We make pool equipment and parts in series on our own lines, and we want a complete cleaner to sell through pool dealers. The product is a corded robotic pool cleaner on two tracks. It scrubs and vacuums the floor, walls and waterline of private pools, so that the owner need not brush and vacuum by hand.

The owner lowers it in, lets it sink, and lifts it out by a handle while it drains. The owner must be able to take out and clean the filters by hand, without tools. The owner must also be able to set, by hand, how far the robot shifts sideways at the waterline between climbs. It lives in chlorinated or salt water up to 35 °C and dries in full sun. Dealers should be able to replace drives and electronics with ordinary screwdrivers.

It belongs in the upper middle of the market: cost matters, but a leak or a robot that will not climb costs us more. Tooling may be paid back over several years.

It must run from our existing poolside supply, which holds the only switch, through our 18 m floating cable (12 mm across, 0.42 Ω, keyed sealed plug).

| Target or limit | Value |
|---|---|
| Yearly volume | 40,000 |
| Pool | up to 12 m long, 3 m deep |
| Length × width, handle upright | at most 500 × 500 mm |
| Height, handle upright | at most 550 mm |
| Dry mass without cable | at most 12.5 kg |
| Water through the filters | 17 m³/h |
| Top travel speed | 18 m/min |
| Wet dirt held | 1 kg |
| Supply | 29 V DC, 180 W |
| Lift by the handle, full of water | 250 N |
| Push on an open filter cover | 50 N |
| Electrics | IP68 |
| Pump, with filters out | out of reach of a 12 mm test finger |

The designer's answer:

**What the water asks for**

The robot has to sink, yet weigh so little that it can climb. I aim for about 3.7 N net weight in water. On a wall the pump's jet presses it on: 17 m³/h through about 18 cm² of outlet slots leaves at 2.6 m/s, so 4.7 kg/s × 2.6 m/s = 12 N. Friction of 0.5 then holds 6 N. That is thin, so trapped air matters as much as mass. A net weight of 6 N would leave nothing for drag or for a slowed pump, so the handle's float cores are solid: bores through them would take away 0.28 l of foam, which lifts 2.3 N beyond its own weight. Drag at 18 m/min is about ½ × 1,000 × 0.3² × 0.11 m² = 5 N, so the board also halves the speed on walls, which cuts it to 1.2 N. Weight and drag then take 3.7 + 1.2 = 4.9 N of the 6 N, and the pump can lose about a tenth of its flow before the robot slips. A kilogram of wet sand adds about 5 N in water; 9.9 N is more than friction holds, so the jet must be stronger.

The other cases are 250 N on the handle, 50 N on an open lid, and 0.3 bar at 3 m depth. A push of 50 N also slides the robot, so the tracks never need to deliver more.

**What stays dry, and where the dirt goes**

| Choice | Taken | Alternative | Why it loses |
|---|---|---|---|
| Dry space | one motor box in a flooded body | whole hull dry | 322 × 246 × 182 mm displaces 14.4 l; an 11 kg robot floats |
| Motors | three in one box | three sealed cans | each needs its own sealed cable entry |
| Filters | two cartridges, lifted out from above | bag under the floor | the owner must turn 11 kg over |
| Track motor | high in the box, driving a pulley | inside a roller | the 52 mm motor does not enter the 46 mm bore |

The box lies across the middle with a cartridge in front and behind. Two 102 mm gearmotors lie end to end with the 60 mm pump motor between them. That makes 264 mm and sets the box at 296 mm long.

**Keeping the box dry**

Three double-lip shaft seals rated 1 bar, O-rings under twelve motor screws, one gasket and the cable plug close the box. The gasket is 3.2 mm high in a 2.5 mm groove, a squeeze of 22%. At 3 m the long wall sees about 0.5 × 0.03 × 108² / 3.5² = 14 MPa, about a fifth of glass-filled polypropylene's strength; creep when warm is to be worked out.

**Moving water through the filters**

Water enters two 125 × 20 mm slots at 0.9 m/s, lifts a rubber flap, crosses the mesh and leaves at the top. The impeller is 66 mm across; its blades rise 11.5 mm in 96°, a pitch of 43 mm. At 2,800 rpm that is 2.0 m/s through 32 cm², or 23 m³/h without slip, so 17 m³/h needs about three quarters of it. I estimate 0.2 N m; the motor is rated 0.25 N m.

A ring of bars with gaps under 8 mm guards the impeller when the cartridges are out. Unequal end fins key each cartridge, since its inlet is off centre. Two floor flaps drain the robot as it is lifted; how fast is to be tested.

**Tracks, rollers and the third brush**

Each 17-tooth pulley turns at 80 rpm and drives 20-tooth rollers at 68 rpm. On 86 mm rings that gives 18.4 m/min. The rollers are split in the middle, so the robot can turn on the spot.

- Need per side: 25 N × 0.043 m × 17/20 = 0.9 N m for the track. The active brush adds an estimated 0.3 N m × 1.73 = 0.5 N m.
- Available: 2.5 N m rated, 4.5 N m peak.
- Support: a hexagonal pin on the motor shaft carries the pulley's inner end, and a plastic-race bearing on the side plate its outer end.

The active brush is geared 17:28 and 40:14 from the pulley, to 139 rpm, twice the rollers' speed. Its recess could hold about 0.9 l of air, or 9 N, more than the net weight. Two 5 mm holes in the roof let it out.

The track has no tensioner. It is moulded 1% short, for an estimated 40 N in each run.

**A handle that floats and steers**

Foam floats in the handle swing it upright in water. Each handle pin stands in one of four notches, at 14 and 42.6 mm either side of centre. Opposite outer notches set the handle 15° askew, so that the robot leans at the waterline and comes down beside its last path. A thumb presses a sprung comb down 8.5 mm, against 17 to 28 N, to move a pin.

Lifting puts 125 N on each 13 mm pin. The grip sees 125 N × 162 mm / 2,390 mm³ = 8.5 MPa, and the pin, at the root of its hexagon, 125 N × 15 mm / 77 mm³ = 24 MPa.

**Materials and processes at 40,000 a year**

Moulds suit this volume. They ask for draft, even walls, and slides wherever a hole crosses the pull.

| Pieces | Material | Process |
|---|---|---|
| Lids, body sides, top cover, side plates, duct, handle, arm covers, float cases and caps | ASA, for sun | injection moulding |
| Bottom panel, side frames, roller tubes, cartridge frames | ABS | injection moulding |
| Motor box, its lid, impeller, cable anchor, filter panels | PP-GF30 | injection moulding; gland thread tapped; panels moulded over mesh |
| Pulleys, wheels, pinions, brush cores, hubs, caps, holders, handle pins, combs, lid latches, panel clips, cable clamp | acetal | injection moulding |
| Wheel covers | clear PC | injection moulding |
| Tracks; brush mats and active brushes | TPU; TPE | injection moulding |
| Flaps, gasket, strain relief; lid seals | EPDM | pressed; extruded |
| Trim floats, float cores; climbing rings | foam | moulded; cut from tube |
| Axles; springs; hex pins | stainless steel | cut rod; coiled; sintered |
| Filter mesh; control board | fabric; FR4 | die cut; reflowed |

Motors, seals, bearings, O-rings, hinge pins, screws, cable set, receptacle, gland screw and desiccant bag are bought.

**Power and cable**

The pump takes 3.2 A and each drive 1.6 A at 24 V: 154 W. That draws 5.8 A through the cable, which loses 2.4 V, and the supply gives 6.2 A. When both tracks push hard, the board throttles the pump. An anchor on the motor box takes the cable's pull, so the plug does not.

**Assembly and service**

1. Fit seals, motors and board, close the box, and test it with air through the plug's socket.
2. Add impeller, plug, anchor, clamp and duct; screw the unit to the bottom panel.
3. Add active brushes, side frames, combs, body sides and handle.
4. Drop in the cartridges, snap on the lids, and fit the top cover.
5. Add rollers, wheels, tracks, holders, trim floats, wheel covers and side plates.

The lids open by hand. Drives and board come out with a screwdriver, but only once the running gear, handle, body sides, side frames and bottom panel are off; the cable's gland screw needs a spanner. The top cover must come off before a body side can.

**Check against the brief**

| Target | Verdict |
|---|---|
| 500 × 500 mm | met: 432 mm over free fins, 439 mm over the handle, about 455 mm with it askew |
| Height 550 mm | met: 472 mm |
| 12.5 kg | met: 11 kg |
| 12 m pool, 3 m deep | reach not shown: 18 m of cable leaves 3 m to the supply along the length, but less from a far corner, so the buyer must give the pool's width; net weight in fresh and in salt water, climbing at full and at reduced pump flow and with sand in the cartridges, and the shift at the waterline to be tested before release, once the jet is stronger |
| 17 m³/h | to be tested |
| 18 m/min | 18.4 m/min on the floor at rated motor speed; 2% to spare is less than motors vary, so to be tested |
| 1 kg of dirt | to be tested with wet leaves and sand |
| 29 V, 180 W | met: 5.8 A with the drives at rated torque and the pump at its working load; above 6 A the board cuts the pump |
| 250 N lift | to be tested; grip and pins under 25 MPa, slots to be worked out |
| 50 N on an open lid | to be tested; about 38 MPa in the lid's stop heels, close to ASA's limit; a push at a corner loads one heel more, so they must be thicker |
| IP68 | to be tested at depth |
| 12 mm finger | met: slots about 6 mm, guard gaps under 8 mm |
| Filters out by hand | met: the lids unlatch and the cartridges lift out |
| Drives and electronics by screwdriver | met for drives and board, but most of the robot must come apart first; the gland screw must change, as it needs a spanner and has to come out for the air test after a repair |
| Water at 35 °C | to be tested, for the heat in the motor box |
| Chlorine, salt, sun | not shown: acetal needs a grade proven in chlorine and sun, and the 304 springs must become 316 |
| 40,000 a year | processes suit it; cost not costed, which must be done before release |

Weak spots still open:

- **Heat.** At rated load the motors lose about 154 − 59 − 42 = 53 W in a plastic box without a heat sink. A thermistor slows the pump. The box's temperature is still to be worked out.
- **Track tension.** Rated torque makes a difference of 2.5 / 0.030 = 83 N between the runs, against 2 × 40 N of preload. The slack run then just loses its tension, and a stretched track cannot be tightened. Peak torque makes 150 N, so the track needs a tensioner or more preload.
- **Trim.** A 3.7 N margin is sensitive to trapped air and foam density, over one and a half times as much as 6 N would be: 0.38 l of air floats the robot. The foam must be matched to the first robots' weight in water.
- **Handle.** A sideways pull of 50 N moves its slot by an estimated 2 mm; whether the pin keeps its notch is to be worked out. In air the handle stands only near upright; pushed further, it falls onto a lid.

design.py (build123d, millimetres) builds the pieces and their assembly, and ends with product, the parts list, where each made piece names the folder of its shop programs. Its other words: bodies: what moves as one, the first standing still; joins: how the copies of a body hold; joints: a tree, each at 0 in the pose drawn; stops: copies that meet at the end of a range; couples: gears, screws, belts and cables; followers: pushed along until they touch; rolls: how it runs on the floor; springs: their two ends; cables: drawn only; order: each copy with the way it comes from, and how far; show: about six seconds of the product at work; along: threaded on before the wire is fixed; bends: pressed aside as the other moves; limbs: a latch, tab or flap that bends as part of its piece; carries: the load of its use; yearly: how many are made in a year; spec: the ratings, loads, sizes and flows of such a product; drives: what moves each axis. Part 1 of 3:

FILE: design.py
"""Corded twin-track pool cleaner. x runs across the robot, y along its travel, z up from the floor."""

import math
from functools import cache

from build123d import *


SIDES = (1, -1)
WALL, FRAME_WALL, SKIN_GAP = 2.5, 3, 0.4
PILOT, CLEAR, BOSS = 3.3, 4.5, 8.4  # for ST4.2 thread-forming screws
SMALL_PILOT, SMALL_CLEAR, SMALL_BOSS = 2.8, 3.8, 7.2  # for ST3.5

# Axes
ROLLER_Y, ROLLER_Z, AXLE_D, AXLE_END = 172, 43, 8, 204
PULLEY_Z = 137.5
GUIDE_Y, GUIDE_Z, GUIDE_D = 68, 123, 50
GUIDE_SPOTS = [(s * GUIDE_Y, GUIDE_Z) for s in SIDES]
PULLEY_MODULE, PULLEY_TEETH, WHEEL_TEETH, SPROCKET_TEETH = 3, 17, 28, 20
BRUSH_MODULE, STEP_UP_TEETH, PINION_TEETH = 1.5, 40, 14
WHEEL_Z = PULLEY_Z - PULLEY_MODULE * (PULLEY_TEETH + WHEEL_TEETH) / 2
BRUSH_Z = WHEEL_Z - BRUSH_MODULE * (STEP_UP_TEETH + PINION_TEETH) / 2
HANDLE_Y, HANDLE_Z = 14, 216
HINGE_Y, HINGE_Z, HINGE_D, LID_SWING = 147, 96, 4, 45
BAY_Y = 82

# Layers across the robot, from the middle outward
FRAME_IN, FRAME_OUT, SIDE_OUT = 161, 164, 167
TRACK_IN, TRACK_OUT = 170.5, 194.5
HOLDER_IN, COVER_OUT, EAR_OUT, PLATE_OUT = 197.5, 200.2, 207.5, 214.5

# Track and rollers
TRACK_BACK, TRACK_TOOTH, TRACK_LUG, TRACK_TEETH = 3, 3.5, 6.15, 90
TRACK_GRIP, FIN_PRESS, BLADE_PRESS = 1.3, 1.2, 2  # the free track lies so far inside its wheels, and the floor bends the rollers' fins and the active brush so far
PULLEY_PITCH_R = PULLEY_MODULE * (PULLEY_TEETH + 2) / 2 + TRACK_BACK / 2
SPROCKET_PITCH_R = PULLEY_PITCH_R * SPROCKET_TEETH / PULLEY_TEETH
SPROCKET_MODULE = (2 * SPROCKET_PITCH_R - TRACK_BACK) / (SPROCKET_TEETH + 2)
TUBE_X, TUBE_R, TUBE_BORE = (4.5, 157), (25.7, 27.1), (23.1, 24.5)
MAT_X, MAT_BASE, FINS, FIN_SLITS = (6, 156), 2, 16, (36, 66)
RING_X = (97, 128)
BEARING_BORE, BEARING_D, BEARING_W, SEAT_LIP = 17, 35, 10, 2.2  # size 6003
GUIDE_BEARING_X, PULLEY_BEARING_X = 178, 185
HEX_FLATS, HEX_X = 14, (158, 181.5)
BRUSH_SQUARE, BRUSH_X, BRUSH_ROWS, BRUSH_BLADES = 12, (9, 133), 6, 12
PINION_HUB, PINION_X, BRUSH_PIN, BRUSH_BORE = 20, (167.5, 182.2), 5, BRUSH_SQUARE - 0.4
WHEEL_POST, WHEEL_WEB, WHEEL_HUB = 14, (183.5, 186.2), (168, 200.2)
TUBE_END, MAT_GRIP = TRACK_OUT + 0.3, 0.6
TUBE_LIP, CAP_BARB, PLUG_KEY = (22.4, 2), 2.15, 2.5  # radius and length of the lip in a roller tube, depth of the cap's barbs, half width of a key

# Chassis
FLOOR_Z, PANEL_Y, PANEL_TOP, RECESS_TOP = 14, 123, 76, 64
RAIL_Z, RAIL_END, POST_END, TAB_YS, TAB_X, TAB_SLOT = (16.6, 19.2), 202.4, 204, (-111, -36, 36, 111), 200, 5.3
INLET_X, INLET_SIZE, SEAT_Z = -52, (125, 20), 56
DRAIN_X, DRAIN_D = 82, 68
RECESS_VENT, RECESS_VENT_D = (110, 30), 5
PANEL_SCREWS = [(s * 40, 23.6) for s in SIDES]
PANEL_CORINGS = [(y, z - 5.3) for y, z in PANEL_SCREWS]
HOLDER_SCREW, PLATE_SCREW = (109.5, 40), (135, 46)
HORN = (98, 121, 17.6, 63)
TRIM_FLOAT = (50.5, 95.5, 28, 71)
STUDS = [(s * 22, 187) for s in SIDES]

# Body: sections fan out about a line along x. A row: angle from upright, radius of the crest, fall to the crease, depth of the shoulder, depth of the valley
FAN_Z, FOOT_R, CREST_X, VALLEY_X, CREASE_X, CHEEK_X = 60, 18, 58, 43, 137, 167.5
BODY_ROWS = [(0, 205, 9, 54, 11), (5, 205.6, 9, 54, 11), (10, 207.3, 9, 55, 11), (15, 210, 8.8, 57, 11), (20, 213.8, 8.6, 60, 11.3), (25, 217, 8.6, 61.4, 12),
             (30, 216.3, 9.2, 59.3, 11.5), (35, 213.1, 10.3, 56, 9.5), (40, 210.5, 11.7, 52.2, 7), (45, 209, 13.2, 49.3, 4.8), (50, 208.4, 14.6, 46.3, 2.8), (55, 208.3, 15.8, 43.4, 1.3),
             (60, 208.5, 16.6, 41.5, 0.4), (65, 209.1, 17, 40, 0), (70, 210, 17, 40, 0), (75, 211, 17, 40, 0), (80, 212, 17, 40, 0), (85, 213, 17, 40, 0)]
LID_Y, TOP_SEAM_X = 45, 61
SEAM = [(165, 40, 0), (165, 75.2, 0), (135, 85.2, 5), (135, 97, 9), (140, 108, 4), (114, 147, 90), (93, 168, 24), (62, 171, 7), (59.5, 244, 11), (LID_Y, 245.5, 3), (LID_Y, 280, 0)]
BAND_FOOT, BAND_SLOPES = (153.5, 89.5), (46, 54)  # the honeycomb band rises from this line, more steeply at the creases than in the middle
BEAD = (68, 209.6, 17, 40, 0)
CELL_PITCH, CELL_DEPTH, CELL_ROWS = 19, 3.4, ((120, 13), (110, 14), (100, 15))
KNUCKLE_X, CATCH_X, HINGE_PIN_X = (149.5, 154), (144.3, 147.3), (145.4, 161.4)
HEEL, HEEL_TOUCH, STOP_D = ((36, 30), (-56, 6)), -50.5, 8  # top edge of the lid's heel from the hinge, and where it meets its stop
EYE_TOP = 222
LATCH_HALF, LATCH_END, LATCH_Z, LATCH_PLAY, LATCH_SCREWS = 31, 81, 243, 0.7, [(s * 20, 231) for s in SIDES]
LATCH_ROOT, LATCH_SWING = (LATCH_END - 1.8, 239), 5
TONGUE_HALF, TONGUE_TIP, TONGUE_Z, STRIKER_Z = 12, 37.6, (237, 240), 240.5  # the barb catches level with the root, so that a pull cannot open it
GRILLE_R, GRILLE_Z, TOP_SEAT_Z, SKIRT_Z, HOOK_Y, HOOK_Z = 32, 263, 259, 245.5, 36, 250
LUG_Y, LUG_TIP, LUG_Z = 23, 52.5, (245, 261.8)  # two notched lugs of each body side reach under the top cover
KEEPER_X, KEEPER_HALF, KEEPER_Z, KEEPER_PLAY = (57.6, 59.6), 6, 256, 0.2  # the top cover's keepers drop into their notches

# Handle bracket: a pin runs in a slot of the body side; behind it a sprung comb with four notches goes down with its button
PIN_D, HUB_X, BRACKET_FACE, SLOT_HALF = 13, 177, 168, 53
PIN_HEAD, PIN_HEAD_X, PIN_FLATS, PIN_TIP = 21, (153.5, 157), 9, 188.5
COMB_X, COMB_HALF, COMB_Z, COMB_TRAVEL = (157.2, 160.7), 53.6, (201.5, 239.7), 8.5
NOTCHES = ((HANDLE_Y, 0), (42.6, 0.6))  # place and extra half width; in opposite outer notches the handle stands 15 degrees on the diagonal
BUTTON_HALF, BUTTON_FACE, BUTTON_Z = 19.2, 170.5, (235, 244.5)
BEAM_FACE, BEAM_TOP = FRAME_IN + WALL, 233  # behind the button a beam carries the pin's pull across the button's recess
TRAY_BACK, TRAY_FLOOR, TRAY_WALL = 141.7, 192.3, 2.4
SPRING_X, SPRING_SEAT, SPRING_D, SPRING_WIRE, SPRING_COILS, SPRING_FREE = 151, 181.7, 11.5, 1, 5.5, 32  # 17 N, and 28 N pressed

# Handle
POD_X, ARM_X, ARM_HALF, GRIP_Z, GRIP_D = (72, 202), 186, 17.5, 402.5, 34
ARM_FACE_X, ARM_SCREW_Z, CAP_X = (211.5, 219), 377, 185
HEART = [(12.5, 387.5, 6), (68, 443, 20), (47, 466, 10), (0, 473, 140)]
CAP_FACE = [(12, 397, 5), (64, 443.5, 17), (46, 465, 10), (0, 472, 140)]
POD_NOTCH = [(22, 437, 8), (46, 459, 6), (50, 480, 0)]
POD_WALL, LIP_Y, VENT_X = 3.5, 50, 176

# Motor unit
BOX_Z, BOX_STEP, BOX_TOP, BOX_WALL, BOX_HALF = 84, 176, 196, 3.5, (148, 36)
FLANGE, LID_PLATE = (157.5, 46.5), 4
BOX_SCREWS = [(t * x, s * y) for x, y in ((30, 42), (90, 42), (151, 40)) for s in SIDES for t in SIDES]
BOX_FEET = [(s * 140, t * 26) for s in SIDES for t in SIDES]
BOX_EARS = [(s * 25, 165) for s in SIDES]
GASKET = (147.6, 36, 7)  # half length, half width and corner of its middle line
MOTOR_FACE, MOTOR_D, MOTOR_PILOT, SHAFT_D, SHAFT_FLAT = 143, 52, 16, 8, 7
MOTOR_HOLES = [(s * 15.5, t * 15.5) for s in SIDES for t in SIDES]
SEAL_D, SEAL_W, SCREW_SEAT, RING_POCKET = 22, 10, 6, 1.15
PUMP_FACE, PUMP_D, PUMP_LENGTH = BOX_TOP - BOX_WALL, 60, 95
IMPELLER_D, IMPELLER_Z, BLADES, BLADE_ARC, BLADE_RISE = 66, (217, 239), 3, 96, 11.5
GUARD_R, GUARD_BARS = (38, 44), 24
DUCT_Z, DUCT_NOSE, DUCT_POST_Z, DUCT_SCREWS = 210, 69, 243, [(s * 38, t * 24) for s in SIDES for t in SIDES]
CABLE_D, PLUG_TOP, SOCKET_TOP, CLAMP_Z, CLAMP_SCREW_Y = 12, 213, 221, 238, 13
CABLE_X, NOSE_D, NOSE_FLAT, NOSE_END, CONTACTS = -TOP_SEAM_X, 14, 5.5, 188, ((3.2, 2.4), (-3.2, 3))  # the plug's keyed nose; place and size of its plus and minus pins
RECEPTACLE_Z, RECEPTACLE_SCREWS, TERMINAL_Z = (182, 184.5), [(CABLE_X, 19), (CABLE_X, -17)], 174
ANCHOR_X, ANCHOR_Z, ANCHOR_SCREWS, CLAMP_SCREWS = (-50, -46.5), 231, [(-56, s * 27) for s in SIDES], [(s * CLAMP_SCREW_Y, CLAMP_Z) for s in SIDES]
GLAND_D, GLAND_PITCH, GLAND_DRILLED = 25, 1.5, 11  # cable gland thread M25 x 1.5
BOARD_X, BOARD_Z, BOARD_SIZE, BOARD_HOLES = -86, 91, (102, 56, 1.6), [(s * 46, t * 23) for s in SIDES for t in SIDES]
SOCKETS = {"supply": (30, 19), "pump": (30, -19), "left": (-22, 21), "right": (-22, -21)}

# Cartridges
CARTRIDGE_X, END_RIB_X, CARTRIDGE_TOP, WEDGE = 128, 133, 212, (28, 15)  # WEDGE: half depth at the floor and at the top
FIN_X, GUIDE_RIB_Z = (141, 152), (60, 146, 166)  # reach of the short and the long fin, which key it; foot, throat and top of their guides
PANEL_T, MESH_T, GRIP_HALF, FINGER_POCKET = 4, 0.5, (23, 10.5), (19, 16, 22)
CLIP_X, CLIP_Z, CLIP_T, CLIP_WING, CLIP_TURN, KNOB_Y, KNOB_D = 78, 214.4, 3.5, 15, 70, 11, 4.8
WEDGE_ANGLE = math.degrees(math.atan2(WEDGE[0] - WEDGE[1], CARTRIDGE_TOP - SEAT_Z))
FLAP_STUDS = [(INLET_X + k * 50, -18) for k in (-1, 0, 1)]

ADD, CUT, CLIP, KEEP = Mode.ADD, Mode.SUBTRACT, Mode.INTERSECT, Mode.PRIVATE


# Sketches and features. A corner is (u, v, radius); along x, u and v are y and z; along y, x and z; along z, x and y.
def spot(axis, u, v, at):
    return Vector(*{"x": (at, u, v), "y": (u, at, v), "z": (u, v, at)}[axis])


def polar(r, degrees, u=0, v=0):
    return u + r * math.cos(math.radians(degrees)), v + r * math.sin(math.radians(degrees))


def rect(u0, u1, v0, v1, r=0):
    (u0, u1), (v0, v1) = sorted((u0, u1)), sorted((v0, v1))
    return [(u0, v0, r), (u1, v0, r), (u1, v1, r), (u0, v1, r)]


def centred(half_u, half_v, r=0, u=0, v=0):
    return rect(u - half_u, u + half_u, v - half_v, v + half_v, r)


def symmetric(half):
    """A whole outline from its right half, listed upward."""
    return [*half, *[(-u, v, r) for u, v, r in half[::-1] if u]]


def flipped(corners, side):
    return corners if side > 0 else [(-u, v, r) for u, v, r in corners[::-1]]


def lobe(u, v, r, *angles):
    """Corners that follow a circle from the first angle to the last."""
    return [(*polar(r / math.cos(math.radians(b - a) / 2), (a + b) / 2, u, v), r - 0.6) for a, b in zip(angles, angles[1:])]


def around(corners):
    """Each corner with the directions in and out of it."""
    points = [Vector(u, v) for u, v, _ in corners]
    return [(p, (p - points[k - 1]).normalized(), (points[(k + 1) % len(points)] - p).normalized(), corners[k][2]) for k, p in enumerate(points)]


def grown(corners, by):
    """An anticlockwise outline, offset outward."""
    moved = []
    for p, a, b, r in around(corners):
        q = p + Vector(a.Y + b.Y, -a.X - b.X) * (by / (1 + a.dot(b)))
        moved.append((q.X, q.Y, r and max(r + by * math.copysign(1, a.cross(b).Z), 0.3)))
    return moved


def sketch(axis, corners, at):
    edges, arcs = [], []
    for p, a, b, r in around(corners):
        half = math.acos(max(min(a.dot(b), 1), -1)) / 2
        ends = (p - a * r * math.tan(half), p + (b - a).normalized() * r * (1 / math.cos(half) - 1), p + b * r * math.tan(half)) if r else (p, p)
        arcs.append([spot(axis, q.X, q.Y, at) for q in ends])
    for before, arc in zip([arcs[-1], *arcs], arcs):
        edges.append(Edge.make_line(before[-1], arc[0]))
        if len(arc) == 3:
            edges.append(Edge.make_three_point_arc(*arc))
    return Face(Wire(edges))


def feature(solids, mode):
    if mode != KEEP:
        add(solids, mode=mode)
    return solids[0] if len(solids) == 1 else solids


def cut(*solids):
    feature(list(solids), CUT)


def blend(axis, *levels, mode=ADD):
    """A ruled loft through (corners, place) levels."""
    return feature(loft([sketch(axis, *level) for level in levels], ruled=True, mode=KEEP).solids(), mode)


def pad(axis, corners, start, end, draft=1, mode=ADD):
    """An extrusion that narrows toward its end by the draft angle."""
    if not draft:
        return feature(extrude(sketch(axis, corners, start), abs(end - start), dir=spot(axis, 0, 0, end - start).normalized(), mode=KEEP).solids(), mode)
    return blend(axis, (corners, start), (grown(corners, -abs(end - start) * math.tan(math.radians(draft))), end), mode=mode)


def pocket(axis, corners, mouth, floor, draft=1):
    pad(axis, corners, mouth, floor, draft, CUT)


def turned(axis, profile, spots=((0, 0),), mode=ADD):
    """A profile of (radius, place), revolved about the axis at each spot."""
    face = Face(Wire.make_polygon([spot(axis, r, 0, at) for r, at in profile]))
    solid = revolve(face, Axis((0, 0, 0), spot(axis, 0, 0, 1)), mode=KEEP).solid()
    return feature([solid.translate(spot(axis, u, v, 0)) for u, v in spots], mode)


def boss(axis, spots, d, start, end, draft=0.6, mode=ADD):
    return turned(axis, [(0, start), (d / 2, start), (d / 2 - abs(end - start) * math.tan(math.radians(draft)), end), (0, end)], spots, mode)


def hole(axis, spots, d, mouth, floor, draft=0):
    boss(axis, spots, d, mouth, floor, draft, CUT)


def pilot(axis, spots, d, mouth, floor, mode=CUT, draft=0.6):
    """A screw's pilot hole with its lead-in; it has its size 5 deep."""
    way, slope = math.copysign(0.5, floor - mouth), math.tan(math.radians(draft))
    return turned(axis, [(0, mouth), (d / 2 + 0.45, mouth), (d / 2 + 4.5 * slope, mouth + way), (d / 2 - (abs(floor - mouth) - 5) * slope, floor), (0, floor)], spots, mode)


def brick(x0, x1, y0, y1, z0, z1, mode=ADD):
    return pad("z", rect(x0, x1, y0, y1), z0, z1, 0, mode)


def pattern(solid, axis, count, mode=ADD):
    return feature([solid.rotate(axis, 360 * k / count) for k in range(count)], mode)


def gear_sketch(module, teeth, at, thin):
    """Involute teeth of 20 degrees about x, with a gap toward +y."""
    pitch, tip, root = module * teeth / 2, module * (teeth / 2 + 1) - thin, module * (teeth / 2 - 1.25) - thin
    base, involute = pitch * math.cos(math.radians(20)), lambda angle: math.tan(angle) - angle
    half = lambda r: math.degrees(math.pi / 2 / teeth + involute(math.radians(20)) - involute(math.acos(min(base / r, 1))) - (0.04 * module + thin) / base)
    foot, edges = max(base, root + 0.3), []
    for k in range(teeth):
        point = lambda r, way, k=k: spot("x", *polar(r, 360 * (k + 0.5) / teeth + way * half(r)), at)
        edges += [Edge.make_line(point(root, -1), point(foot, -1)), Edge.make_three_point_arc(point(foot, -1), point(pitch, -1), point(tip, -1)), Edge.make_line(point(tip, -1), point(tip, 1)),
                  Edge.make_three_point_arc(point(tip, 1), point(pitch, 1), point(foot, 1)), Edge.make_line(point(foot, 1), point(root, 1)), Edge.make_line(point(root, 1), point(root, -1, k + 1))]
    return Face(Wire(edges))


def gear(module, teeth, start, end):
    """Teeth wider than 8 take draft."""
    if abs(end - start) <= 8:
        extrude(gear_sketch(module, teeth, start, 0), abs(end - start), dir=(math.copysign(1, end - start), 0, 0))
    else:
        loft([gear_sketch(module, teeth, start, 0), gear_sketch(module, teeth, end, abs(end - start) * math.tan(math.radians(0.6)))], ruled=True)


# The skin, from which lids, body sides and top cover are cut
def skin_section(row, inset, lid):
    angle, crest, fall, shoulder, valley = row
    at = lambda x, r: Vector(x, r * math.sin(math.radians(angle)), FAN_Z + r * math.cos(math.radians(angle)))
    way = lambda x, r: (at(x, r) - at(0, 0)).normalized()
    valley, top, shift = valley * lid, crest - inset, 0.04 * inset * valley * lid
    cheek, lean, low = (CHEEK_X if lid else SIDE_OUT) - inset, 0.05 * lid, top + 0.045 * fall - valley
    edges = [Edge.make_three_point_arc(at(-VALLEY_X - shift, low), at(0, low + 0.055 * fall), at(VALLEY_X + shift, low))]
    for s in SIDES:
        floor, rim, crease = at(s * (VALLEY_X + shift), low), at(s * (CREST_X + shift), top), at(s * (CREASE_X - 0.4 * inset), top - fall)
        side, foot = at(s * cheek, crest - fall - shoulder), at(s * (cheek + lean * (crest - fall - shoulder - FOOT_R + inset)), FOOT_R - inset)
        edges += [Edge.make_spline([floor, rim], [way(s, 0.04 * valley - 0.0025 * fall), way(s, 0.02 * valley - 0.0035 * fall)]),
                  Edge.make_three_point_arc(rim, at(s * (CREST_X + CREASE_X) / 2, top - 0.32 * fall), crease),
                  Edge.make_spline([crease, side], [way(s, -0.35 - 0.03 * fall), way(s * lean, -1)]), Edge.make_line(side, foot)]
    return Face(Wire([*edges, Edge.make_line(at(-foot.X, FOOT_R - inset), foot)]))


@cache
def lid_skin(inset):
    return loft([skin_section(row, inset, True) for row in BODY_ROWS[1:]], mode=KEEP).solid()


@cache
def grey_skin(inset, reach=len(BODY_ROWS)):
    rows = [(-row[0], *row[1:]) for row in BODY_ROWS[reach - 1:0:-1]] + BODY_ROWS[:reach]
    return loft([skin_section(row, inset, False) for row in rows], mode=KEEP).solid()


@cache
def behind_band(depth):
    """All that lies deeper than this behind the honeycomb band."""
    sections, (middle, crease) = [], BAND_SLOPES
    for x in (-180, 0, 180):
        slope = middle + (crease - middle) * (x / CREASE_X) ** 2
        foot = polar(depth, slope + 90, *BAND_FOOT)
        sections.append(sketch("x", [(0, 40, 0), (*polar(-40, slope, *foot), 0), (*polar(120, slope, *foot), 0), (240, 290, 0), (0, 290, 0)], x))
    return loft(sections, mode=KEEP).solid()


LATCH_NOTCH = symmetric([(LATCH_HALF + 0.7, 40, 0), (LATCH_HALF, LATCH_END, 5)])


def hinge_slot(way):
    """A seat for the hinge pin, open this way along y."""
    return flipped([(way * HINGE_Y - 2.1, HINGE_Z - 2.1, 2.05), (way * HINGE_Y + 22, HINGE_Z - 2.35, 0), (way * HINGE_Y + 22, HINGE_Z + 2.35, 0), (way * HINGE_Y - 2.1, HINGE_Z + 2.1, 2.05)], way)


def catch_window(side, mode):
    return pad("x", hinge_slot(1), side * (CATCH_X[0] - 0.3), side * (CATCH_X[1] + 0.3), 0, mode)


def make_lid():
    (x0, x1), (c0, c1) = KNUCKLE_X, CATCH_X
    with BuildPart() as lid:
        add(lid_skin(0))
        loft([skin_section((BEAD[0] + turn, BEAD[1] + 0.18 * turn, *BEAD[2:]), inset, True) for turn, inset in ((-1.6, 0.7), (-0.7, -2.1), (0.7, -2.1), (1.2, 0.7))], ruled=True)  # bead
        add(behind_band(0), mode=CLIP)
        with BuildPart(mode=KEEP) as room:
            add(lid_skin(WALL))
            add(behind_band(WALL), mode=CLIP)
            cut(pad("y", centred(c0 - 1, 17.6, 0, 0, CELL_ROWS[1][0]), 205, 140, 0.6, KEEP) - behind_band(CELL_DEPTH + 2))  # floor of the honeycomb
        cut(room.part)
        with BuildPart(mode=KEEP) as cells:
            for z, count in CELL_ROWS:
                corners = [(u, z + v, 0) for u, v in ((0, -5.6), (8.6, -2.8), (8.6, 2.8), (0, 5.6), (-8.6, 2.8), (-8.6, -2.8))]
                cell = pad("y", corners, z + 71, z + 44, 1, KEEP)
                add([cell.translate(((k - (count - 1) / 2) * CELL_PITCH, 0, 0)) for k in range(count)])
            cut(behind_band(CELL_DEPTH))
        cut(cells.part)
        pad("x", symmetric(SEAM), -190, 190, 0, CUT)
        pocket("z", LATCH_NOTCH, 240, 270, 0)
        with BuildPart(mode=KEEP) as posts:
            boss("y", LATCH_SCREWS, SMALL_BOSS + 0.6, 120, LATCH_END - LATCH_PLAY)
            add(lid_skin(WALL / 2), mode=CLIP)
        add(posts.part)
        pilot("y", LATCH_SCREWS, SMALL_PILOT, LATCH_END - LATCH_PLAY, LATCH_END + 23)
        for s in SIDES:  # ribs that keep the cartridge down on its inlet
            add(pad("y", rect(s * 8, s * 10, EYE_TOP - 0.1, EYE_TOP + 11), 128, BAY_Y - 2, 0.55, KEEP) & lid_skin(WALL / 2))
        for s in SIDES:  # an open knuckle with the heel that stops the lid, and a catch that springs over the end of the pin
            add(pad("y", rect(s * x0, s * x1, HINGE_Z - 5, HINGE_Z + 5), HINGE_Y + 20, HINGE_Y - 3, 0.6, KEEP) & behind_band(1))
            heel = [(rect(s * (x0 + by), s * (x1 - by), HINGE_Z + 2.3 + by, HINGE_Z + v), HINGE_Y + u) for (u, v), by in zip(HEEL, (0.03, 0.85))]
            add(blend("y", *heel, mode=KEEP) & behind_band(1) & lid_skin(WALL / 2))
            pad("x", hinge_slot(-1), s * (x0 - 0.5), s * (x1 + 0.5), 0, CUT)
            catch = pad("y", rect(s * c0, s * c1, HINGE_Z - 1.2, HINGE_Z + 8.5), HINGE_Y + 20, HINGE_Y - 8, 0.6, KEEP) & behind_band(1)
            add(catch - pad("z", [(s * (c0 + 0.5), HINGE_Y - 9, 0), (s * (c1 + 1), HINGE_Y - 9, 0), (s * (c1 + 1), HINGE_Y - 0.5, 0)], HINGE_Z - 5, HINGE_Z + 10, 0, KEEP))
            catch_window(s, CUT)
    return lid.part


def tongue_room(back):
    return pad("z", rect(-TONGUE_HALF, TONGUE_HALF, TONGUE_TIP - 3, back), LATCH_Z + 1, TONGUE_Z[0] - 0.1, 0.6, KEEP)


def make_lid_latch():
    half, front, end, barb = LATCH_HALF - LATCH_PLAY, LID_Y + 0.8, LATCH_END - LATCH_PLAY, LID_Y - 3.5
    with BuildPart() as latch:
        pad("z", rect(-half, half, front, end, 4.5), LATCH_Z, 254)
        pad("x", [(40, 253.6, 0), (85, 248.4, 0), (85, 260, 0), (40, 260, 0)], -40, 40, 0, CUT)
        pocket("z", rect(-half + 6, half - 6, 36, end - 7, 6), 254, 245, 12)  # thumb recess
        for s in SIDES:
            pocket("z", rect(s * (half - 5.4), s * (half - 2), LID_Y + 3, end - 4, 1), LATCH_Z, 247.5)
        pocket("z", rect(-half + 8, half - 8, end - 6.2, end - 2.2, 1), LATCH_Z, 247)
        feature([Solid.make_sphere(1.8).translate((x, y, 244.2)) for x in (-15, -5, 5, 15) for y in (54, 63)], ADD)  # grip pimples
        low, high = TONGUE_Z
        tongue = [(TONGUE_TIP, low, 0), (front + 2.6, low, 1.5), (front + 2.7, LATCH_Z + 1, 0), (front + 0.1, LATCH_Z + 1, 0), (front, high, 0),
                  (barb, high, 0), (barb, high + 2, 0), (barb - 0.5, high + 2, 0), (TONGUE_TIP, low + 0.5, 0)]
        add(pad("x", tongue, -half, half, 0, KEEP) & tongue_room(front + 4))
        for x, z in LATCH_SCREWS:  # spring legs
            pad("z", rect(x - 5, x + 5, end - 2.2, end), LATCH_Z, z - 5, 0.6)
        hole("y", LATCH_SCREWS, SMALL_CLEAR, end - 3, end + 1)
    return latch.part


SEAL_PROFILE = [(PANEL_Y + u, PANEL_TOP + v, 0) for u, v in ((-4.6, -8), (-3.3, -8), (-2.6, -6.5), (-2.6, 0), (-0.4, 0), (-0.5, -6.5), (0.2, -8), (1.5, -8), (1.5, 0), (18, 4.5), (24.5, 5.5), (24.5, 6), (17.8, 6), (1.3, 1.5), (-4.6, 1.5))]


def make_lid_seal():  # a channel that grips the bottom panel's rim, with a tapered lip that the suction draws against the lid
    with BuildPart() as seal:
        pad("x", SEAL_PROFILE, -FRAME_IN + 0.5, FRAME_IN - 0.5, 0)
    return seal.part


def pin_slot(by, mode):
    r = PIN_D / 2 + 0.2
    return pad("x", grown(centred(SLOT_HALF, r, r - 0.1, 0, HANDLE_Z - 0.2), by), FRAME_IN, BRACKET_FACE + 1, -0.55, mode)


def comb_room(by):
    """Where the comb slides, and the way by which its button goes in."""
    comb = pad("x", grown(centred(COMB_HALF + 0.4, 20, 5, 0, COMB_Z[1] - 19.4), by), FRAME_IN, 130, -0.55, KEEP)
    return comb + pad("x", grown(rect(-BUTTON_HALF - 0.4, BUTTON_HALF + 0.4, COMB_Z[1] - 2, BUTTON_Z[1] + 0.8, 1), by), COMB_X[0] - 0.5, 130, -0.55, KEEP)


def roof_rib(y, low, end, mode):
    return pad("x", rect(y - 1.8, y + 1.8, low, 275), 150, end, 0.55, mode)


def lug_notch(y, half, top, mode):
    """The seat of a keeper, with a lead-in on the flank that takes the pull."""
    flank, floor, mouth = KEEPER_X[0] - KEEPER_PLAY, KEEPER_Z - KEEPER_PLAY, LUG_Z[1]
    corners = [(flank, floor, 1), (KEEPER_X[1] + KEEPER_PLAY, floor, 1), (TOP_SEAM_X, mouth, 0), (TOP_SEAM_X, top, 0), (flank - 1.5, top, 0), (flank - 1.5, mouth, 0), (flank - 0.1, mouth - 1.8, 0)]
    return pad("y", corners, y - half, y + half, 0, mode)


def make_body_side():
    face, half, top, sill = BRACKET_FACE, SLOT_HALF + 3.6, COMB_Z[1] + 3.5, BUTTON_Z[0] - COMB_TRAVEL
    housing = symmetric([(half - 1.6, TRAY_FLOOR - 2, 3), (half, HANDLE_Z + 5, 8), (half, top, 8)])
    upper = grown(symmetric(SEAM), -0.3)[4:len(SEAM)]
    with BuildPart() as side:
        add(grey_skin(0))
        pad("x", symmetric([(127, 83, 2), (130.5, 99, 4), *upper]), TOP_SEAM_X, SIDE_OUT + 2, 0.55, CLIP)
        add(pad("x", housing, 140, face, 1, KEEP) - pad("y", [(face - 1.5, TRAY_FLOOR - 4, 0), (face + 1, TRAY_FLOOR - 4, 0), (face + 0.2, HANDLE_Z - 7, 0)], -60, 60, 0, KEEP))
        pad("x", rect(-BUTTON_HALF - 3.2, BUTTON_HALF + 3.2, top - 2, BUTTON_Z[1] + 3.4, 2), 140, face - 0.1)  # rim round the button
        with BuildPart(mode=KEEP) as room:
            add(grey_skin(WALL))
            pad("x", symmetric([(half - 1.2, HANDLE_Z - 9.4, 9), (half - 1.2, top, 0)]), face, FRAME_IN, 0.55, CUT)
            add(comb_room(0))
            for s in SIDES:  # ribs under the roof
                roof_rib(s * HOOK_Y, HOOK_Z, TOP_SEAM_X - 1, CUT)
                roof_rib(s * LUG_Y, LUG_Z[0], LUG_TIP, CUT)
            pad("x", rect(-0.9, 0.9, SPRING_SEAT + 0.6, TRAY_FLOOR - 1), SIDE_OUT, SPRING_X + SPRING_D / 2 + 0.3, 0.55, CUT)  # shuts the spring in
        cut(room.part)
        for s in SIDES:  # the inner ribs run on as lugs, by which the top cover holds the roof against the handle's pull
            add(roof_rib(s * LUG_Y, LUG_Z[0], LUG_TIP, KEEP) & pad("x", rect(-LID_Y, LID_Y, LUG_Z[0] - 1, LUG_Z[1]), TOP_SEAM_X, LUG_TIP, 0.55, KEEP))
            lug_notch(s * LUG_Y, 2, LUG_Z[1] + 1, CUT)
        pin_slot(0, CUT)
        pad("x", rect(-BUTTON_HALF - 0.4, BUTTON_HALF + 0.4, sill, 260), COMB_X[0] - 0.5, face + 1, -0.55, CUT)
        brick(FRAME_IN, BEAM_FACE, -BUTTON_HALF - 1, BUTTON_HALF + 1, sill - 1, BEAM_TOP)
        field = pad("x", rect(2.9 - half, half - 2.9, HANDLE_Z, top - 3.4, 5.5), face + 1, FRAME_IN + WALL, 1, KEEP) - pin_slot(3.8, KEEP)
        for s in SIDES:  # ribbed ends
            cut(*[field & pad("x", rect(s * (BUTTON_HALF + 3 + 6.7 * k), s * (BUTTON_HALF + 7.9 + 6.7 * k), HANDLE_Z, top), face + 1, FRAME_IN, 1, KEEP) for k in range(5)])
        hole("z", [(TOP_SEAM_X, 0)], 23, 255, 270)
        hole("x", GUIDE_SPOTS, 21.5, SIDE_OUT + 1, FRAME_OUT)
        hole("x", [(0, PULLEY_Z)], 25, SIDE_OUT + 1, FRAME_OUT)
        for y, z in STUDS:
            pocket("x", centred(2.8, 2.8, 0.5, y, z), SIDE_OUT + 1, FRAME_OUT, 0)
    return side.part


def comb_window():
    """Each notch has upright flanks that lock the pin at its middle, over a vee of 60 degrees that brakes it."""
    r, corners = PIN_D / 2, []
    flank = lambda half: HANDLE_Z - PIN_D + half * math.sqrt(3)
    for y, more in NOTCHES:
        notch = [(r + 0.25 + more, HANDLE_Z, 0.5), (r + 0.25 + more, flank(r + 0.25), 0), (3.3 + more, flank(3.3), 1.5)]
        corners += [(y - u, z, c) for u, z, c in notch] + [(y + u, z, c) for u, z, c in notch[::-1]]
    return symmetric([*corners[:-1], (corners[-1][0], HANDLE_Z + r + COMB_TRAVEL + 0.4, 2)])


def button_hollow(end, mode):  # open below, and at both sides where the pressed button straddles the body side's beam
    beam, inner, outer = BEAM_FACE + 0.4, BUTTON_HALF - 2.4, BUTTON_HALF + 0.6
    half = [(BUTTON_FACE - 2.4, inner, 0.5), (beam, inner, 0), (beam, outer, 0), (COMB_X[1], outer, 0)]
    return pad("z", [*half, *[(u, -v, r) for u, v, r in half[::-1]]], BUTTON_Z[1] - 2.4, end, -0.55, mode)


def make_bracket_latch():
    (back, front), (low, high) = COMB_X, COMB_Z
    with BuildPart() as latch:
        pad("x", symmetric([(COMB_HALF, low, 1), (COMB_HALF, high, 5), (BUTTON_HALF, high, 0), (BUTTON_HALF, BUTTON_Z[1], 1.5)]), back, front, 0)
        pad("x", comb_window(), back, front, 0, CUT)
        button = rect(-BUTTON_HALF, BUTTON_HALF, *BUTTON_Z, 1.5)
        blend("x", (button, front), (grown(button, -0.1), BUTTON_FACE - 0.8), (grown(button, -0.9), BUTTON_FACE))
        button_hollow(low - 1, CUT)
        feature([Solid.make_sphere(1.3).translate((x, 4.5 * k, BUTTON_Z[1] - 0.85)) for x in (162.5, 166.5) for k in range(-3, 4)], ADD)  # grip pimples
        pad("x", rect(4 - COMB_HALF, COMB_HALF - 4, low, low + 2.8), back, SPRING_X - SPRING_D / 2 - 0.5, 0.55)  # shelf and peg for the spring
        peg = SPRING_D / 2 - SPRING_WIRE - 0.3
        pad("y", [(SPRING_X - peg + 1, low - 3, 0), (SPRING_X + peg - 1, low - 3, 0), (SPRING_X + peg, low + 1, 0), (SPRING_X - peg, low + 1, 0)], -1.1, 1.1, 0)
    return latch.part


def make_bracket_spring():
    length = COMB_Z[0] - SPRING_SEAT
    with BuildPart() as spring:
        boss("z", [(0, 0)], SPRING_D, 0, length, 0)
        hole("z", [(0, 0)], SPRING_D - 2 * SPRING_WIRE, 0, length)
    return spring.part


def scoop(side, inset):
    """The finger recess between grille and lid latch."""
    floor, shape = 251.5 - inset, lambda half, back: rect(-half - inset, half + inset, side * (back - inset), side * 70, 6 + inset)
    ring = turned("z", [(0, 245), (GRILLE_R + 15.5 - 1.3 * inset, 245), (GRILLE_R + 0.5 - 1.3 * inset, 268), (0, 268)], mode=KEEP)
    return blend("z", (shape(31, 33), floor), (shape(47, 20), 267.5), mode=KEEP) - ring


def make_top_cover():
    x, y, skirt = TOP_SEAM_X - SKIN_GAP, LID_Y - SKIN_GAP, SKIRT_Z
    quarters = [(s, t) for s in SIDES for t in SIDES]
    with BuildPart() as top:
        pad("z", centred(x, y), skirt, 270, 0.6)
        boss("z", [(TOP_SEAM_X, 0)], 22.6, TOP_SEAT_Z - 1.5, 270)
        add(grey_skin(0, 5), mode=CLIP)
        cut(*[scoop(s, 0) for s in SIDES])
        with BuildPart(mode=KEEP) as room:
            pad("z", centred(x + 15, y - 2.6), skirt - 1, 270, 0.6)
            add(grey_skin(WALL, 5), mode=CLIP)
            cut(*[scoop(s, 2.2) for s in SIDES])
            boss("z", [(0, 0)], 2 * GRILLE_R + 4.2, 270, TOP_SEAT_Z, mode=CUT)
            boss("z", [(TOP_SEAM_X, 0)], 13.4, 270, TOP_SEAT_Z - 1.5, mode=CUT)
            for s, t in quarters:  # the hooks' arms, and the keepers of the body sides' lugs
                pad("z", rect(t * (x + 1), t * (x - 2.2), s * HOOK_Y - 3.5, s * HOOK_Y + 3.5), 270, skirt + 0.5, 0.6, CUT)
                keeper = rect(t * KEEPER_X[0], t * KEEPER_X[1], s * LUG_Y - KEEPER_HALF, s * LUG_Y + KEEPER_HALF)
                blend("z", (grown(keeper, 0.1), 266), (keeper, KEEPER_Z + 1), (grown(keeper, -0.5), KEEPER_Z), mode=CUT)
        cut(room.part)
        for s, t in quarters:  # hooks under the body sides' ribs
            pad("y", flipped([(x - 0.3, skirt + 1.2, 0), (x + 2.1, HOOK_Z, 0), (x + 2.1, HOOK_Z + 0.7, 0), (x - 0.3, HOOK_Z + 0.7, 0)], t), s * HOOK_Y - 3, s * HOOK_Y + 3, 0)
        for s in SIDES:  # strikers of the lid latches, with a ramp steeper than the lid's arc
            ramp = flipped([(y - 4, STRIKER_Z, 0), (y - 2, STRIKER_Z, 0), (y + 0.8, STRIKER_Z + 4, 0), (y + 0.8, skirt, 0), (y - 4, skirt, 0)], s)
            add(pad("z", rect(-TONGUE_HALF - 1, TONGUE_HALF + 1, s * (y - 2.6), s * y), skirt, STRIKER_Z, 0.6, KEEP) & pad("x", ramp, -20, 20, 0, KEEP))
        hole("z", [(0, 0)], 2 * GRILLE_R + 0.6, 268, TOP_SEAT_Z - 1, 1)
        hole("z", [(-TOP_SEAM_X, 0)], 23, 255, 270)
        hole("z", [(TOP_SEAM_X, 0)], 9.2, 268, TOP_SEAT_Z + 0.7, 1)
        hole("z", [(TOP_SEAM_X, 0)], CLEAR, 262, 255)
    return top.part


def make_strain_relief():
    with BuildPart() as relief:
        turned("z", [(CABLE_D / 2, 257.5), (11, 257.5), (13, 260.4), (13, 261.2), (11.4, 261.2), (11.4, 265.3), (17, 265.3), (17, 268), (15.5, 269.5), (13.5, 269.5), (9.5, 308), (8.5, 309), (CABLE_D / 2, 309)])
        for k in range(7):
            for s in SIDES:
                slot = brick(2.5 * s, 20 * s, -20, 20, 272 + 5 * k, 274.4 + 5 * k, KEEP) - boss("z", [(0, 0)], CABLE_D + 2.4, 270, 309, 0, KEEP)
                cut(slot.rotate(Axis.Z, 90 * (k % 2)))
    return relief.part


# Side plate and wheel cover
PLATE_NOSE = [(201, 14, 18), (214, 44, 30), (197, 74, 30)]
PLATE_BODY = symmetric([*PLATE_NOSE, (40, 97.5, 42), *lobe(0, 135.5, 38.5, 2, 46, 90)])
PLATE_FIELD = symmetric([(195, 22, 11), (205, 43, 22), (191, 62, 22), (28, 81, 50), *lobe(0, 135.5, 25, 2, 46, 90)])
PLATE_EAR = [(82, 84, 0), *lobe(GUIDE_Y, GUIDE_Z, 20, -10, 55, 125), (30, 121, 0), (30, 84, 0)]
PLATE_RELIEF = rect(-106, 106, 91.5, 180)  # where the plate lies on the wheel cover
PLATE_SCREWS = [(s * y, z) for y, z in (PLATE_SCREW, (GUIDE_Y, GUIDE_Z)) for s in SIDES]
PLATE_SEATS = (209, 209, COVER_OUT + 2.3, COVER_OUT + 2.3)


def plate_shell(inset, mode):
    start = HOLDER_IN - (inset > 0)
    blend("x", (grown(PLATE_BODY, -inset), start), (grown(PLATE_BODY, -inset - 0.3), 203.5 - 0.4 * inset), (grown(PLATE_BODY, -inset - 3.4), 208.7 - 0.7 * inset), (grown(PLATE_FIELD, -0.3 * inset), PLATE_OUT - inset), mode=mode)
    for s in SIDES:
        ear = flipped(PLATE_EAR, s)
        blend("x", (grown(ear, -inset), start), (grown(ear, -inset - 0.2), EAR_OUT - 2.6 - 0.6 * inset), (grown(ear, -inset - 3), EAR_OUT - inset), mode=mode)


def make_side_plate():
    with BuildPart() as plate:
        plate_shell(0, ADD)
        plate_shell(2.3, CUT)
        pad("x", PLATE_RELIEF, HOLDER_IN - 1, COVER_OUT, 0, CUT)
        inner = PLATE_OUT - 2
        boss("x", PLATE_SCREWS[:2], 13.4, inner, PLATE_SEATS[0] - 2.3)
        boss("x", PLATE_SCREWS[2:], 13.4, EAR_OUT - 2, COVER_OUT)
        for screw, seat in zip(PLATE_SCREWS, PLATE_SEATS):
            hole("x", [screw], 8.8, PLATE_OUT + 1, seat, 1)
        hole("x", PLATE_SCREWS, CLEAR, 210, HOLDER_IN)
        x = PULLEY_BEARING_X  # post of the pulley's bearing, and the middle wheel's keeper
        turned("x", [(6.9, inner), (10.7, inner), (10.5, x + BEARING_W), (8.49, x + BEARING_W), (8.39, x + 0.6), (7.9, x), (7.2, x)], [(0, PULLEY_Z)])
        turned("x", [(7.05, inner), (9.3, inner), (9.15, WHEEL_HUB[1] + 0.3), (7.2, WHEEL_HUB[1] + 0.3)], [(0, WHEEL_Z)])
        for y in TAB_YS:
            top, face = RAIL_Z[1], TAB_X
            pad("x", rect(y - 5, y + 5, top + 0.1, top + 2.1), inner - 2, HOLDER_IN + 0.3, 0.6)
            pad("y", [(HOLDER_IN + 0.5, top + 0.4, 0), (face - 0.5, top - 1.15, 0), (face, top - 1.15, 0), (face, top + 0.4, 0)], y - 4.7, y + 4.7, 0)
            pocket("x", rect(y - TAB_SLOT, y + TAB_SLOT, top - 2.2, top + 0.1), PLATE_OUT, face + 1, 0)
    return plate.part


WHEEL_COVER = symmetric([(103, 99, 0), (103, 103, 1.5), (96.5, 108, 4), *lobe(GUIDE_Y, GUIDE_Z, 28.5, 0, 55, 105), (41.5, 145.4, 2.5), *lobe(0, PULLEY_Z, 42, 20, 55, 90)])


def wheel_room(wall, mode):
    room = [(u, v - 6 * (v < 102), r) for u, v, r in grown(WHEEL_COVER, -wall)]
    return blend("x", (room, SIDE_OUT - 1), (grown(room, -0.35), COVER_OUT - 3), (grown(room, -1), COVER_OUT - wall - 0.2), mode=mode)

def make_wheel_cover():  # the air leaves it by its seam with the body side
    with BuildPart() as cover:
        blend("x", (WHEEL_COVER, SIDE_OUT + SKIN_GAP), (grown(WHEEL_COVER, -0.35), COVER_OUT - 3), (grown(WHEEL_COVER, -0.9), COVER_OUT - 1), (grown(WHEEL_COVER, -2.2), COVER_OUT))
        wheel_room(2, CUT)
        x = GUIDE_BEARING_X + BEARING_W
        turned("x", [(8.6, COVER_OUT - 2), (10.8, COVER_OUT - 2), (10.65, x), (8.75, x)], GUIDE_SPOTS)
        hole("x", GUIDE_SPOTS, BOSS + 0.4, COVER_OUT + 1, COVER_OUT - 3)
        hole("x", [(0, PULLEY_Z)], 21.7, COVER_OUT + 1, COVER_OUT - 3)
        turned("x", [(23, COVER_OUT - 2), (24.4, COVER_OUT - 2), (24.3, COVER_OUT - 3.8), (23.1, COVER_OUT - 3.8)], [(0, PULLEY_Z)])
    return cover.part


# Handle, drawn over its own pivot line
def pod_taper(corners, by, x):
    return grown(corners, by - (POD_X[1] - x) * math.tan(math.radians(0.55))), x


def handle_room(side):
    """What the pod and the arm hold on one side."""
    heart, (inner, seam) = symmetric(HEART), POD_X
    with BuildPart() as room:
        blend("x", pod_taper(heart, 0.5, seam + 1), pod_taper(heart, 0.5, inner + 3))
        pad("x", rect(-LIP_Y, LIP_Y, 450, 490), seam + 1, inner + 3, 0.55)
        pad("x", symmetric(POD_NOTCH), inner + 4, inner - 1, 0.6)
        boss("x", [(0, GRIP_Z)], GRIP_D - 5.8, inner + 6, 0, 0.55)
        with BuildPart(mode=KEEP) as channel:
            add(arm_body(2.8))
            pad("x", rect(-ARM_HALF + 2.5, ARM_HALF - 2.5, HANDLE_Z - ARM_HALF + 2.5, 400, ARM_HALF - 2.7), seam + 1, 90, 0.55, CLIP)
            boss("x", [(0, ARM_SCREW_Z)], BOSS + 1, 150, seam + 2, mode=CUT)
            pad("x", rect(-1.3, 1.3, HANDLE_Z + 11, ARM_SCREW_Z - 3.5), 160, seam + 2, 0.55, CUT)  # rib
            boss("x", [(0, HANDLE_Z)], 19, ARM_X + 8, HUB_X + 3.5)
            boss("x", [(0, HANDLE_Z)], 15.4, HUB_X + 3, seam + 2, mode=CUT)
        add(channel.part)
        pilot("x", [(0, ARM_SCREW_Z)], PILOT, seam, seam - 26, ADD)
        pad("x", [(y, HANDLE_Z + z, 0) for y, z, _ in hexagon(PIN_FLATS + 0.15)], HUB_X - 1, seam + 1, -0.55)
    return room.part if side > 0 else room.part.rotate(Axis.Z, 180)


def arm_body(inset):
    profile = grown([(ARM_X, 185, 0), (230, 185, 0), (230, 408, 0), (84, 408, 0), (84, 386, 0), (ARM_X, 376, 30)], -inset)
    half = ARM_HALF - inset + 0.4 * (inset > 0)
    rows = [(0, 0), (0.3, 0.2), (0.55, 0.8), (0.76, 2.2), (0.92, 4.8), (1, 9)]
    front = loft([sketch("y", grown(profile, -fall * (1 - inset / 12)), half * part) for part, fall in rows], mode=KEEP).solid()
    return front + front.mirror(Plane.XZ)


def handle_body():
    heart, (inner, seam) = symmetric(HEART), POD_X
    with BuildPart(mode=KEEP) as half:
        add(arm_body(0))
        pad("x", rect(-ARM_HALF - 0.1, ARM_HALF + 0.1, HANDLE_Z - ARM_HALF, 430, ARM_HALF - 0.2), 60, seam, 0, CLIP)
        with BuildPart(mode=KEEP) as pod:
            blend("x", pod_taper(heart, POD_WALL, seam), pod_taper(heart, POD_WALL, inner - 1))
            pad("z", [(inner - 0.5, 0, 0), (inner + 0.3, -70, 0), (220, -70, 0), (220, 70, 0), (inner + 0.3, 70, 0)], 370, 490, 0, CLIP)
        add(pod.part)
        turned("x", [(0, HUB_X), (8, HUB_X), (11, HUB_X + 1), (12, HUB_X + 3), (12, ARM_X + 3), (0, ARM_X + 3)], [(0, HANDLE_Z)])
    with BuildPart() as body:
        turned("x", [(0, -inner - 2), (GRIP_D / 2, -inner - 2), (GRIP_D / 2, inner + 2), (0, inner + 2)], [(0, GRIP_Z)])
        add([half.part, half.part.rotate(Axis.Z, 180)])
    return body.part


def make_handle():
    with BuildPart() as handle:
        add(handle_body())
        cut(*[handle_room(s) for s in SIDES])
    return handle.part


ARM_COVER_GAP = rect(-LIP_Y, LIP_Y, 456, 490)


def arm_cover_outline():
    pod = grown(symmetric(HEART), POD_WALL)
    return symmetric([(ARM_HALF, HANDLE_Z - ARM_HALF, ARM_HALF - 0.2), (ARM_HALF, pod[0][1] + ARM_HALF - pod[0][0], 10), *pod[1:len(HEART)]])


def arm_cover_shell(inset):
    outline, (low, high), start = arm_cover_outline(), ARM_FACE_X, POD_X[1] - (inset > 0)
    step = [(low - inset, 180, 0), (230, 180, 0), (230, 300, 0), (high + 3 - inset, 291 + inset / 2, 0), (low - inset, 272 + inset / 2, 12)]
    levels = [(grown(outline, -inset - fall), x) for fall, x in ((0, start), (0.25, high - 3.5 - inset / 2), (1, high - 1.2 - inset), (3, high - inset))]
    return blend("x", *levels, mode=KEEP) - pad("y", step, -30, 30, 0, KEEP)


def make_arm_cover():
    seam = POD_X[1]
    with BuildPart() as cover:
        add(arm_cover_shell(0))
        cut(arm_cover_shell(2.3))
        for z, face in zip((HANDLE_Z, ARM_SCREW_Z), ARM_FACE_X):
            boss("x", [(0, z)], 13.4, face - 2, seam)
            hole("x", [(0, z)], 8.8, face + 1, seam + 2.5, 1)
            hole("x", [(0, z)], CLEAR, seam + 3, seam - 1)
        pocket("x", grown(symmetric(CAP_FACE), 0.5), ARM_FACE_X[1] + 1, ARM_FACE_X[1] - 5, 0)
        pocket("x", ARM_COVER_GAP, seam - 1, ARM_FACE_X[1] + 1, 0.6)
    return cover.part


def thumb_scoop(end, way, inset):
    """The recess in the top of a float, at the end that faces this way along x."""
    shape = lambda half, depth: [(-depth, -half, half - 1), (10, -half - 1.5, 0), (10, half + 1.5, 0), (-depth, half, half - 1)]
    recess = blend("z", (shape(10 + inset, 15 + inset), -inset), (shape(19 + inset, 27 + inset), 12.5), mode=KEEP)
    return recess.rotate(Axis.Y, 1.5).rotate(Axis.Z, 90 - 90 * way).translate((end, 0, 463.4))


VENT = centred(1.5, 4, 0, VENT_X, 0)


def make_float_case():
    heart, end = symmetric(HEART), POD_X[0] + 3.3
    nose = symmetric([*grown(symmetric(POD_NOTCH), -0.6)[:2], (44, 464.5, 3), (0, 471, 140)])
    with BuildPart() as case:
        blend("x", pod_taper(heart, 0, CAP_X), pod_taper(heart, 0, end))
        pad("x", nose, end + 1, POD_X[0] - 0.5)
        cut(thumb_scoop(POD_X[0], -1, 0))
        with BuildPart(mode=KEEP) as room:
            blend("x", pod_taper(heart, -2, CAP_X + 1), pod_taper(heart, -2, end + 2))
            pad("x", grown(nose, -2.2), end + 3, POD_X[0] + 1.5)
            cut(thumb_scoop(POD_X[0], -1, 2))
        cut(room.part)
        pocket("z", VENT, 475, 465, 0)
    return case.part


def make_float_cap():
    heart, face = pod_taper(symmetric(HEART), 0, CAP_X)[0], ARM_FACE_X[1]
    with BuildPart() as cap:
        pad("x", heart, CAP_X, face - 3.6, 0.6)
        blend("x", (symmetric(CAP_FACE), face - 4), (grown(symmetric(CAP_FACE), -0.1), face - 0.6), (grown(symmetric(CAP_FACE), -0.8), face + 0.3))
        cut(thumb_scoop(face, 1, 0))
        with BuildPart(mode=KEEP) as room:
            pad("x", grown(heart, -2), CAP_X - 1, face - 5.6, 0.6)
            pad("x", grown(symmetric(CAP_FACE), -2.2), face - 6, face - 1.7)
            cut(thumb_scoop(face, 1, 2))
        cut(room.part)
    return cap.part


def make_float_core():
    outline = symmetric([*HEART[:2], (51, 462.5, 8)])
    with BuildPart() as core:
        blend("x", (grown(outline, -4.4), POD_X[0] + 5.4), (grown(outline, -2.3), CAP_X), (grown(outline, -3), ARM_FACE_X[1] - 5.7))  # solid, so that the robot sinks with only 3.7 N and can climb
    return core.part


def make_handle_pin():  # its head lies behind the comb, and its hexagon in the arm
    r, head, (back, face) = PIN_D / 2, PIN_HEAD / 2, PIN_HEAD_X
    with BuildPart() as pin:
        turned("x", [(0, back), (head - 0.8, back), (head, back + 0.8), (head, face - 0.8), (head - 0.8, face), (r, face), (r - 0.19, HUB_X), (0, HUB_X)])
        blend("x", (hexagon(PIN_FLATS + 0.1), HUB_X), (hexagon(PIN_FLATS - 0.12), PIN_TIP - 1), (hexagon(PIN_FLATS - 1.2), PIN_TIP))
        hole("x", [(0, 0)], 8, back, HUB_X - 3, 0.6)
        pilot("x", [(0, 0)], PILOT, PIN_TIP, HUB_X - 3.5)
    return pin.part


# Chassis
FRAME = symmetric([(PANEL_Y + 1, FLOOR_Z + 0.6, 2), (PANEL_Y + 1, 72, 4), (140, 80, 1), (131, HINGE_Z - 5.3, 1), (HINGE_Y + 5.3, HINGE_Z - 5.3, 5.2), (HINGE_Y + 5.3, HINGE_Z + 4, 6), (144, 118, 5), (116, 150, 60), (94, 171, 24), (62, 174, 10), (56, TRAY_FLOOR, 2)])
TRAY = rect(2.3 - COMB_HALF, COMB_HALF - 2.3, TRAY_FLOOR, COMB_Z[1] - 2.1, 2.6)


def lid_stop():
    """The middle of the post that the heel of the open lid meets."""
    (u0, v0), (u1, v1) = HEEL
    slope = math.atan2(v0 - v1, u0 - u1)
    u, v = polar(STOP_D / 2 - 0.1, math.degrees(slope) + 90, HEEL_TOUCH, v1 + (HEEL_TOUCH - u1) * math.tan(slope))
    return polar(math.hypot(u, v), math.degrees(math.atan2(v, u)) - LID_SWING, HINGE_Y, HINGE_Z)


SPRING_POCKET = rect(-SPRING_D / 2 - 0.5, SPRING_D / 2 + 0.5, SPRING_SEAT - 0.25, TRAY_FLOOR + 1, 0.3)


def tray_rooms():
    """For the pin's head, the comb and the spring."""
    return [pad("x", TRAY, FRAME_IN, TRAY_BACK, 0.55, KEEP), pad("x", rect(-60, 60, TRAY_FLOOR, 250), FRAME_IN, COMB_X[0] - 0.4, 0.55, KEEP),
            pad("x", SPRING_POCKET, FRAME_OUT + 1, SPRING_X - SPRING_D / 2 - 0.3, 0.55, KEEP)]
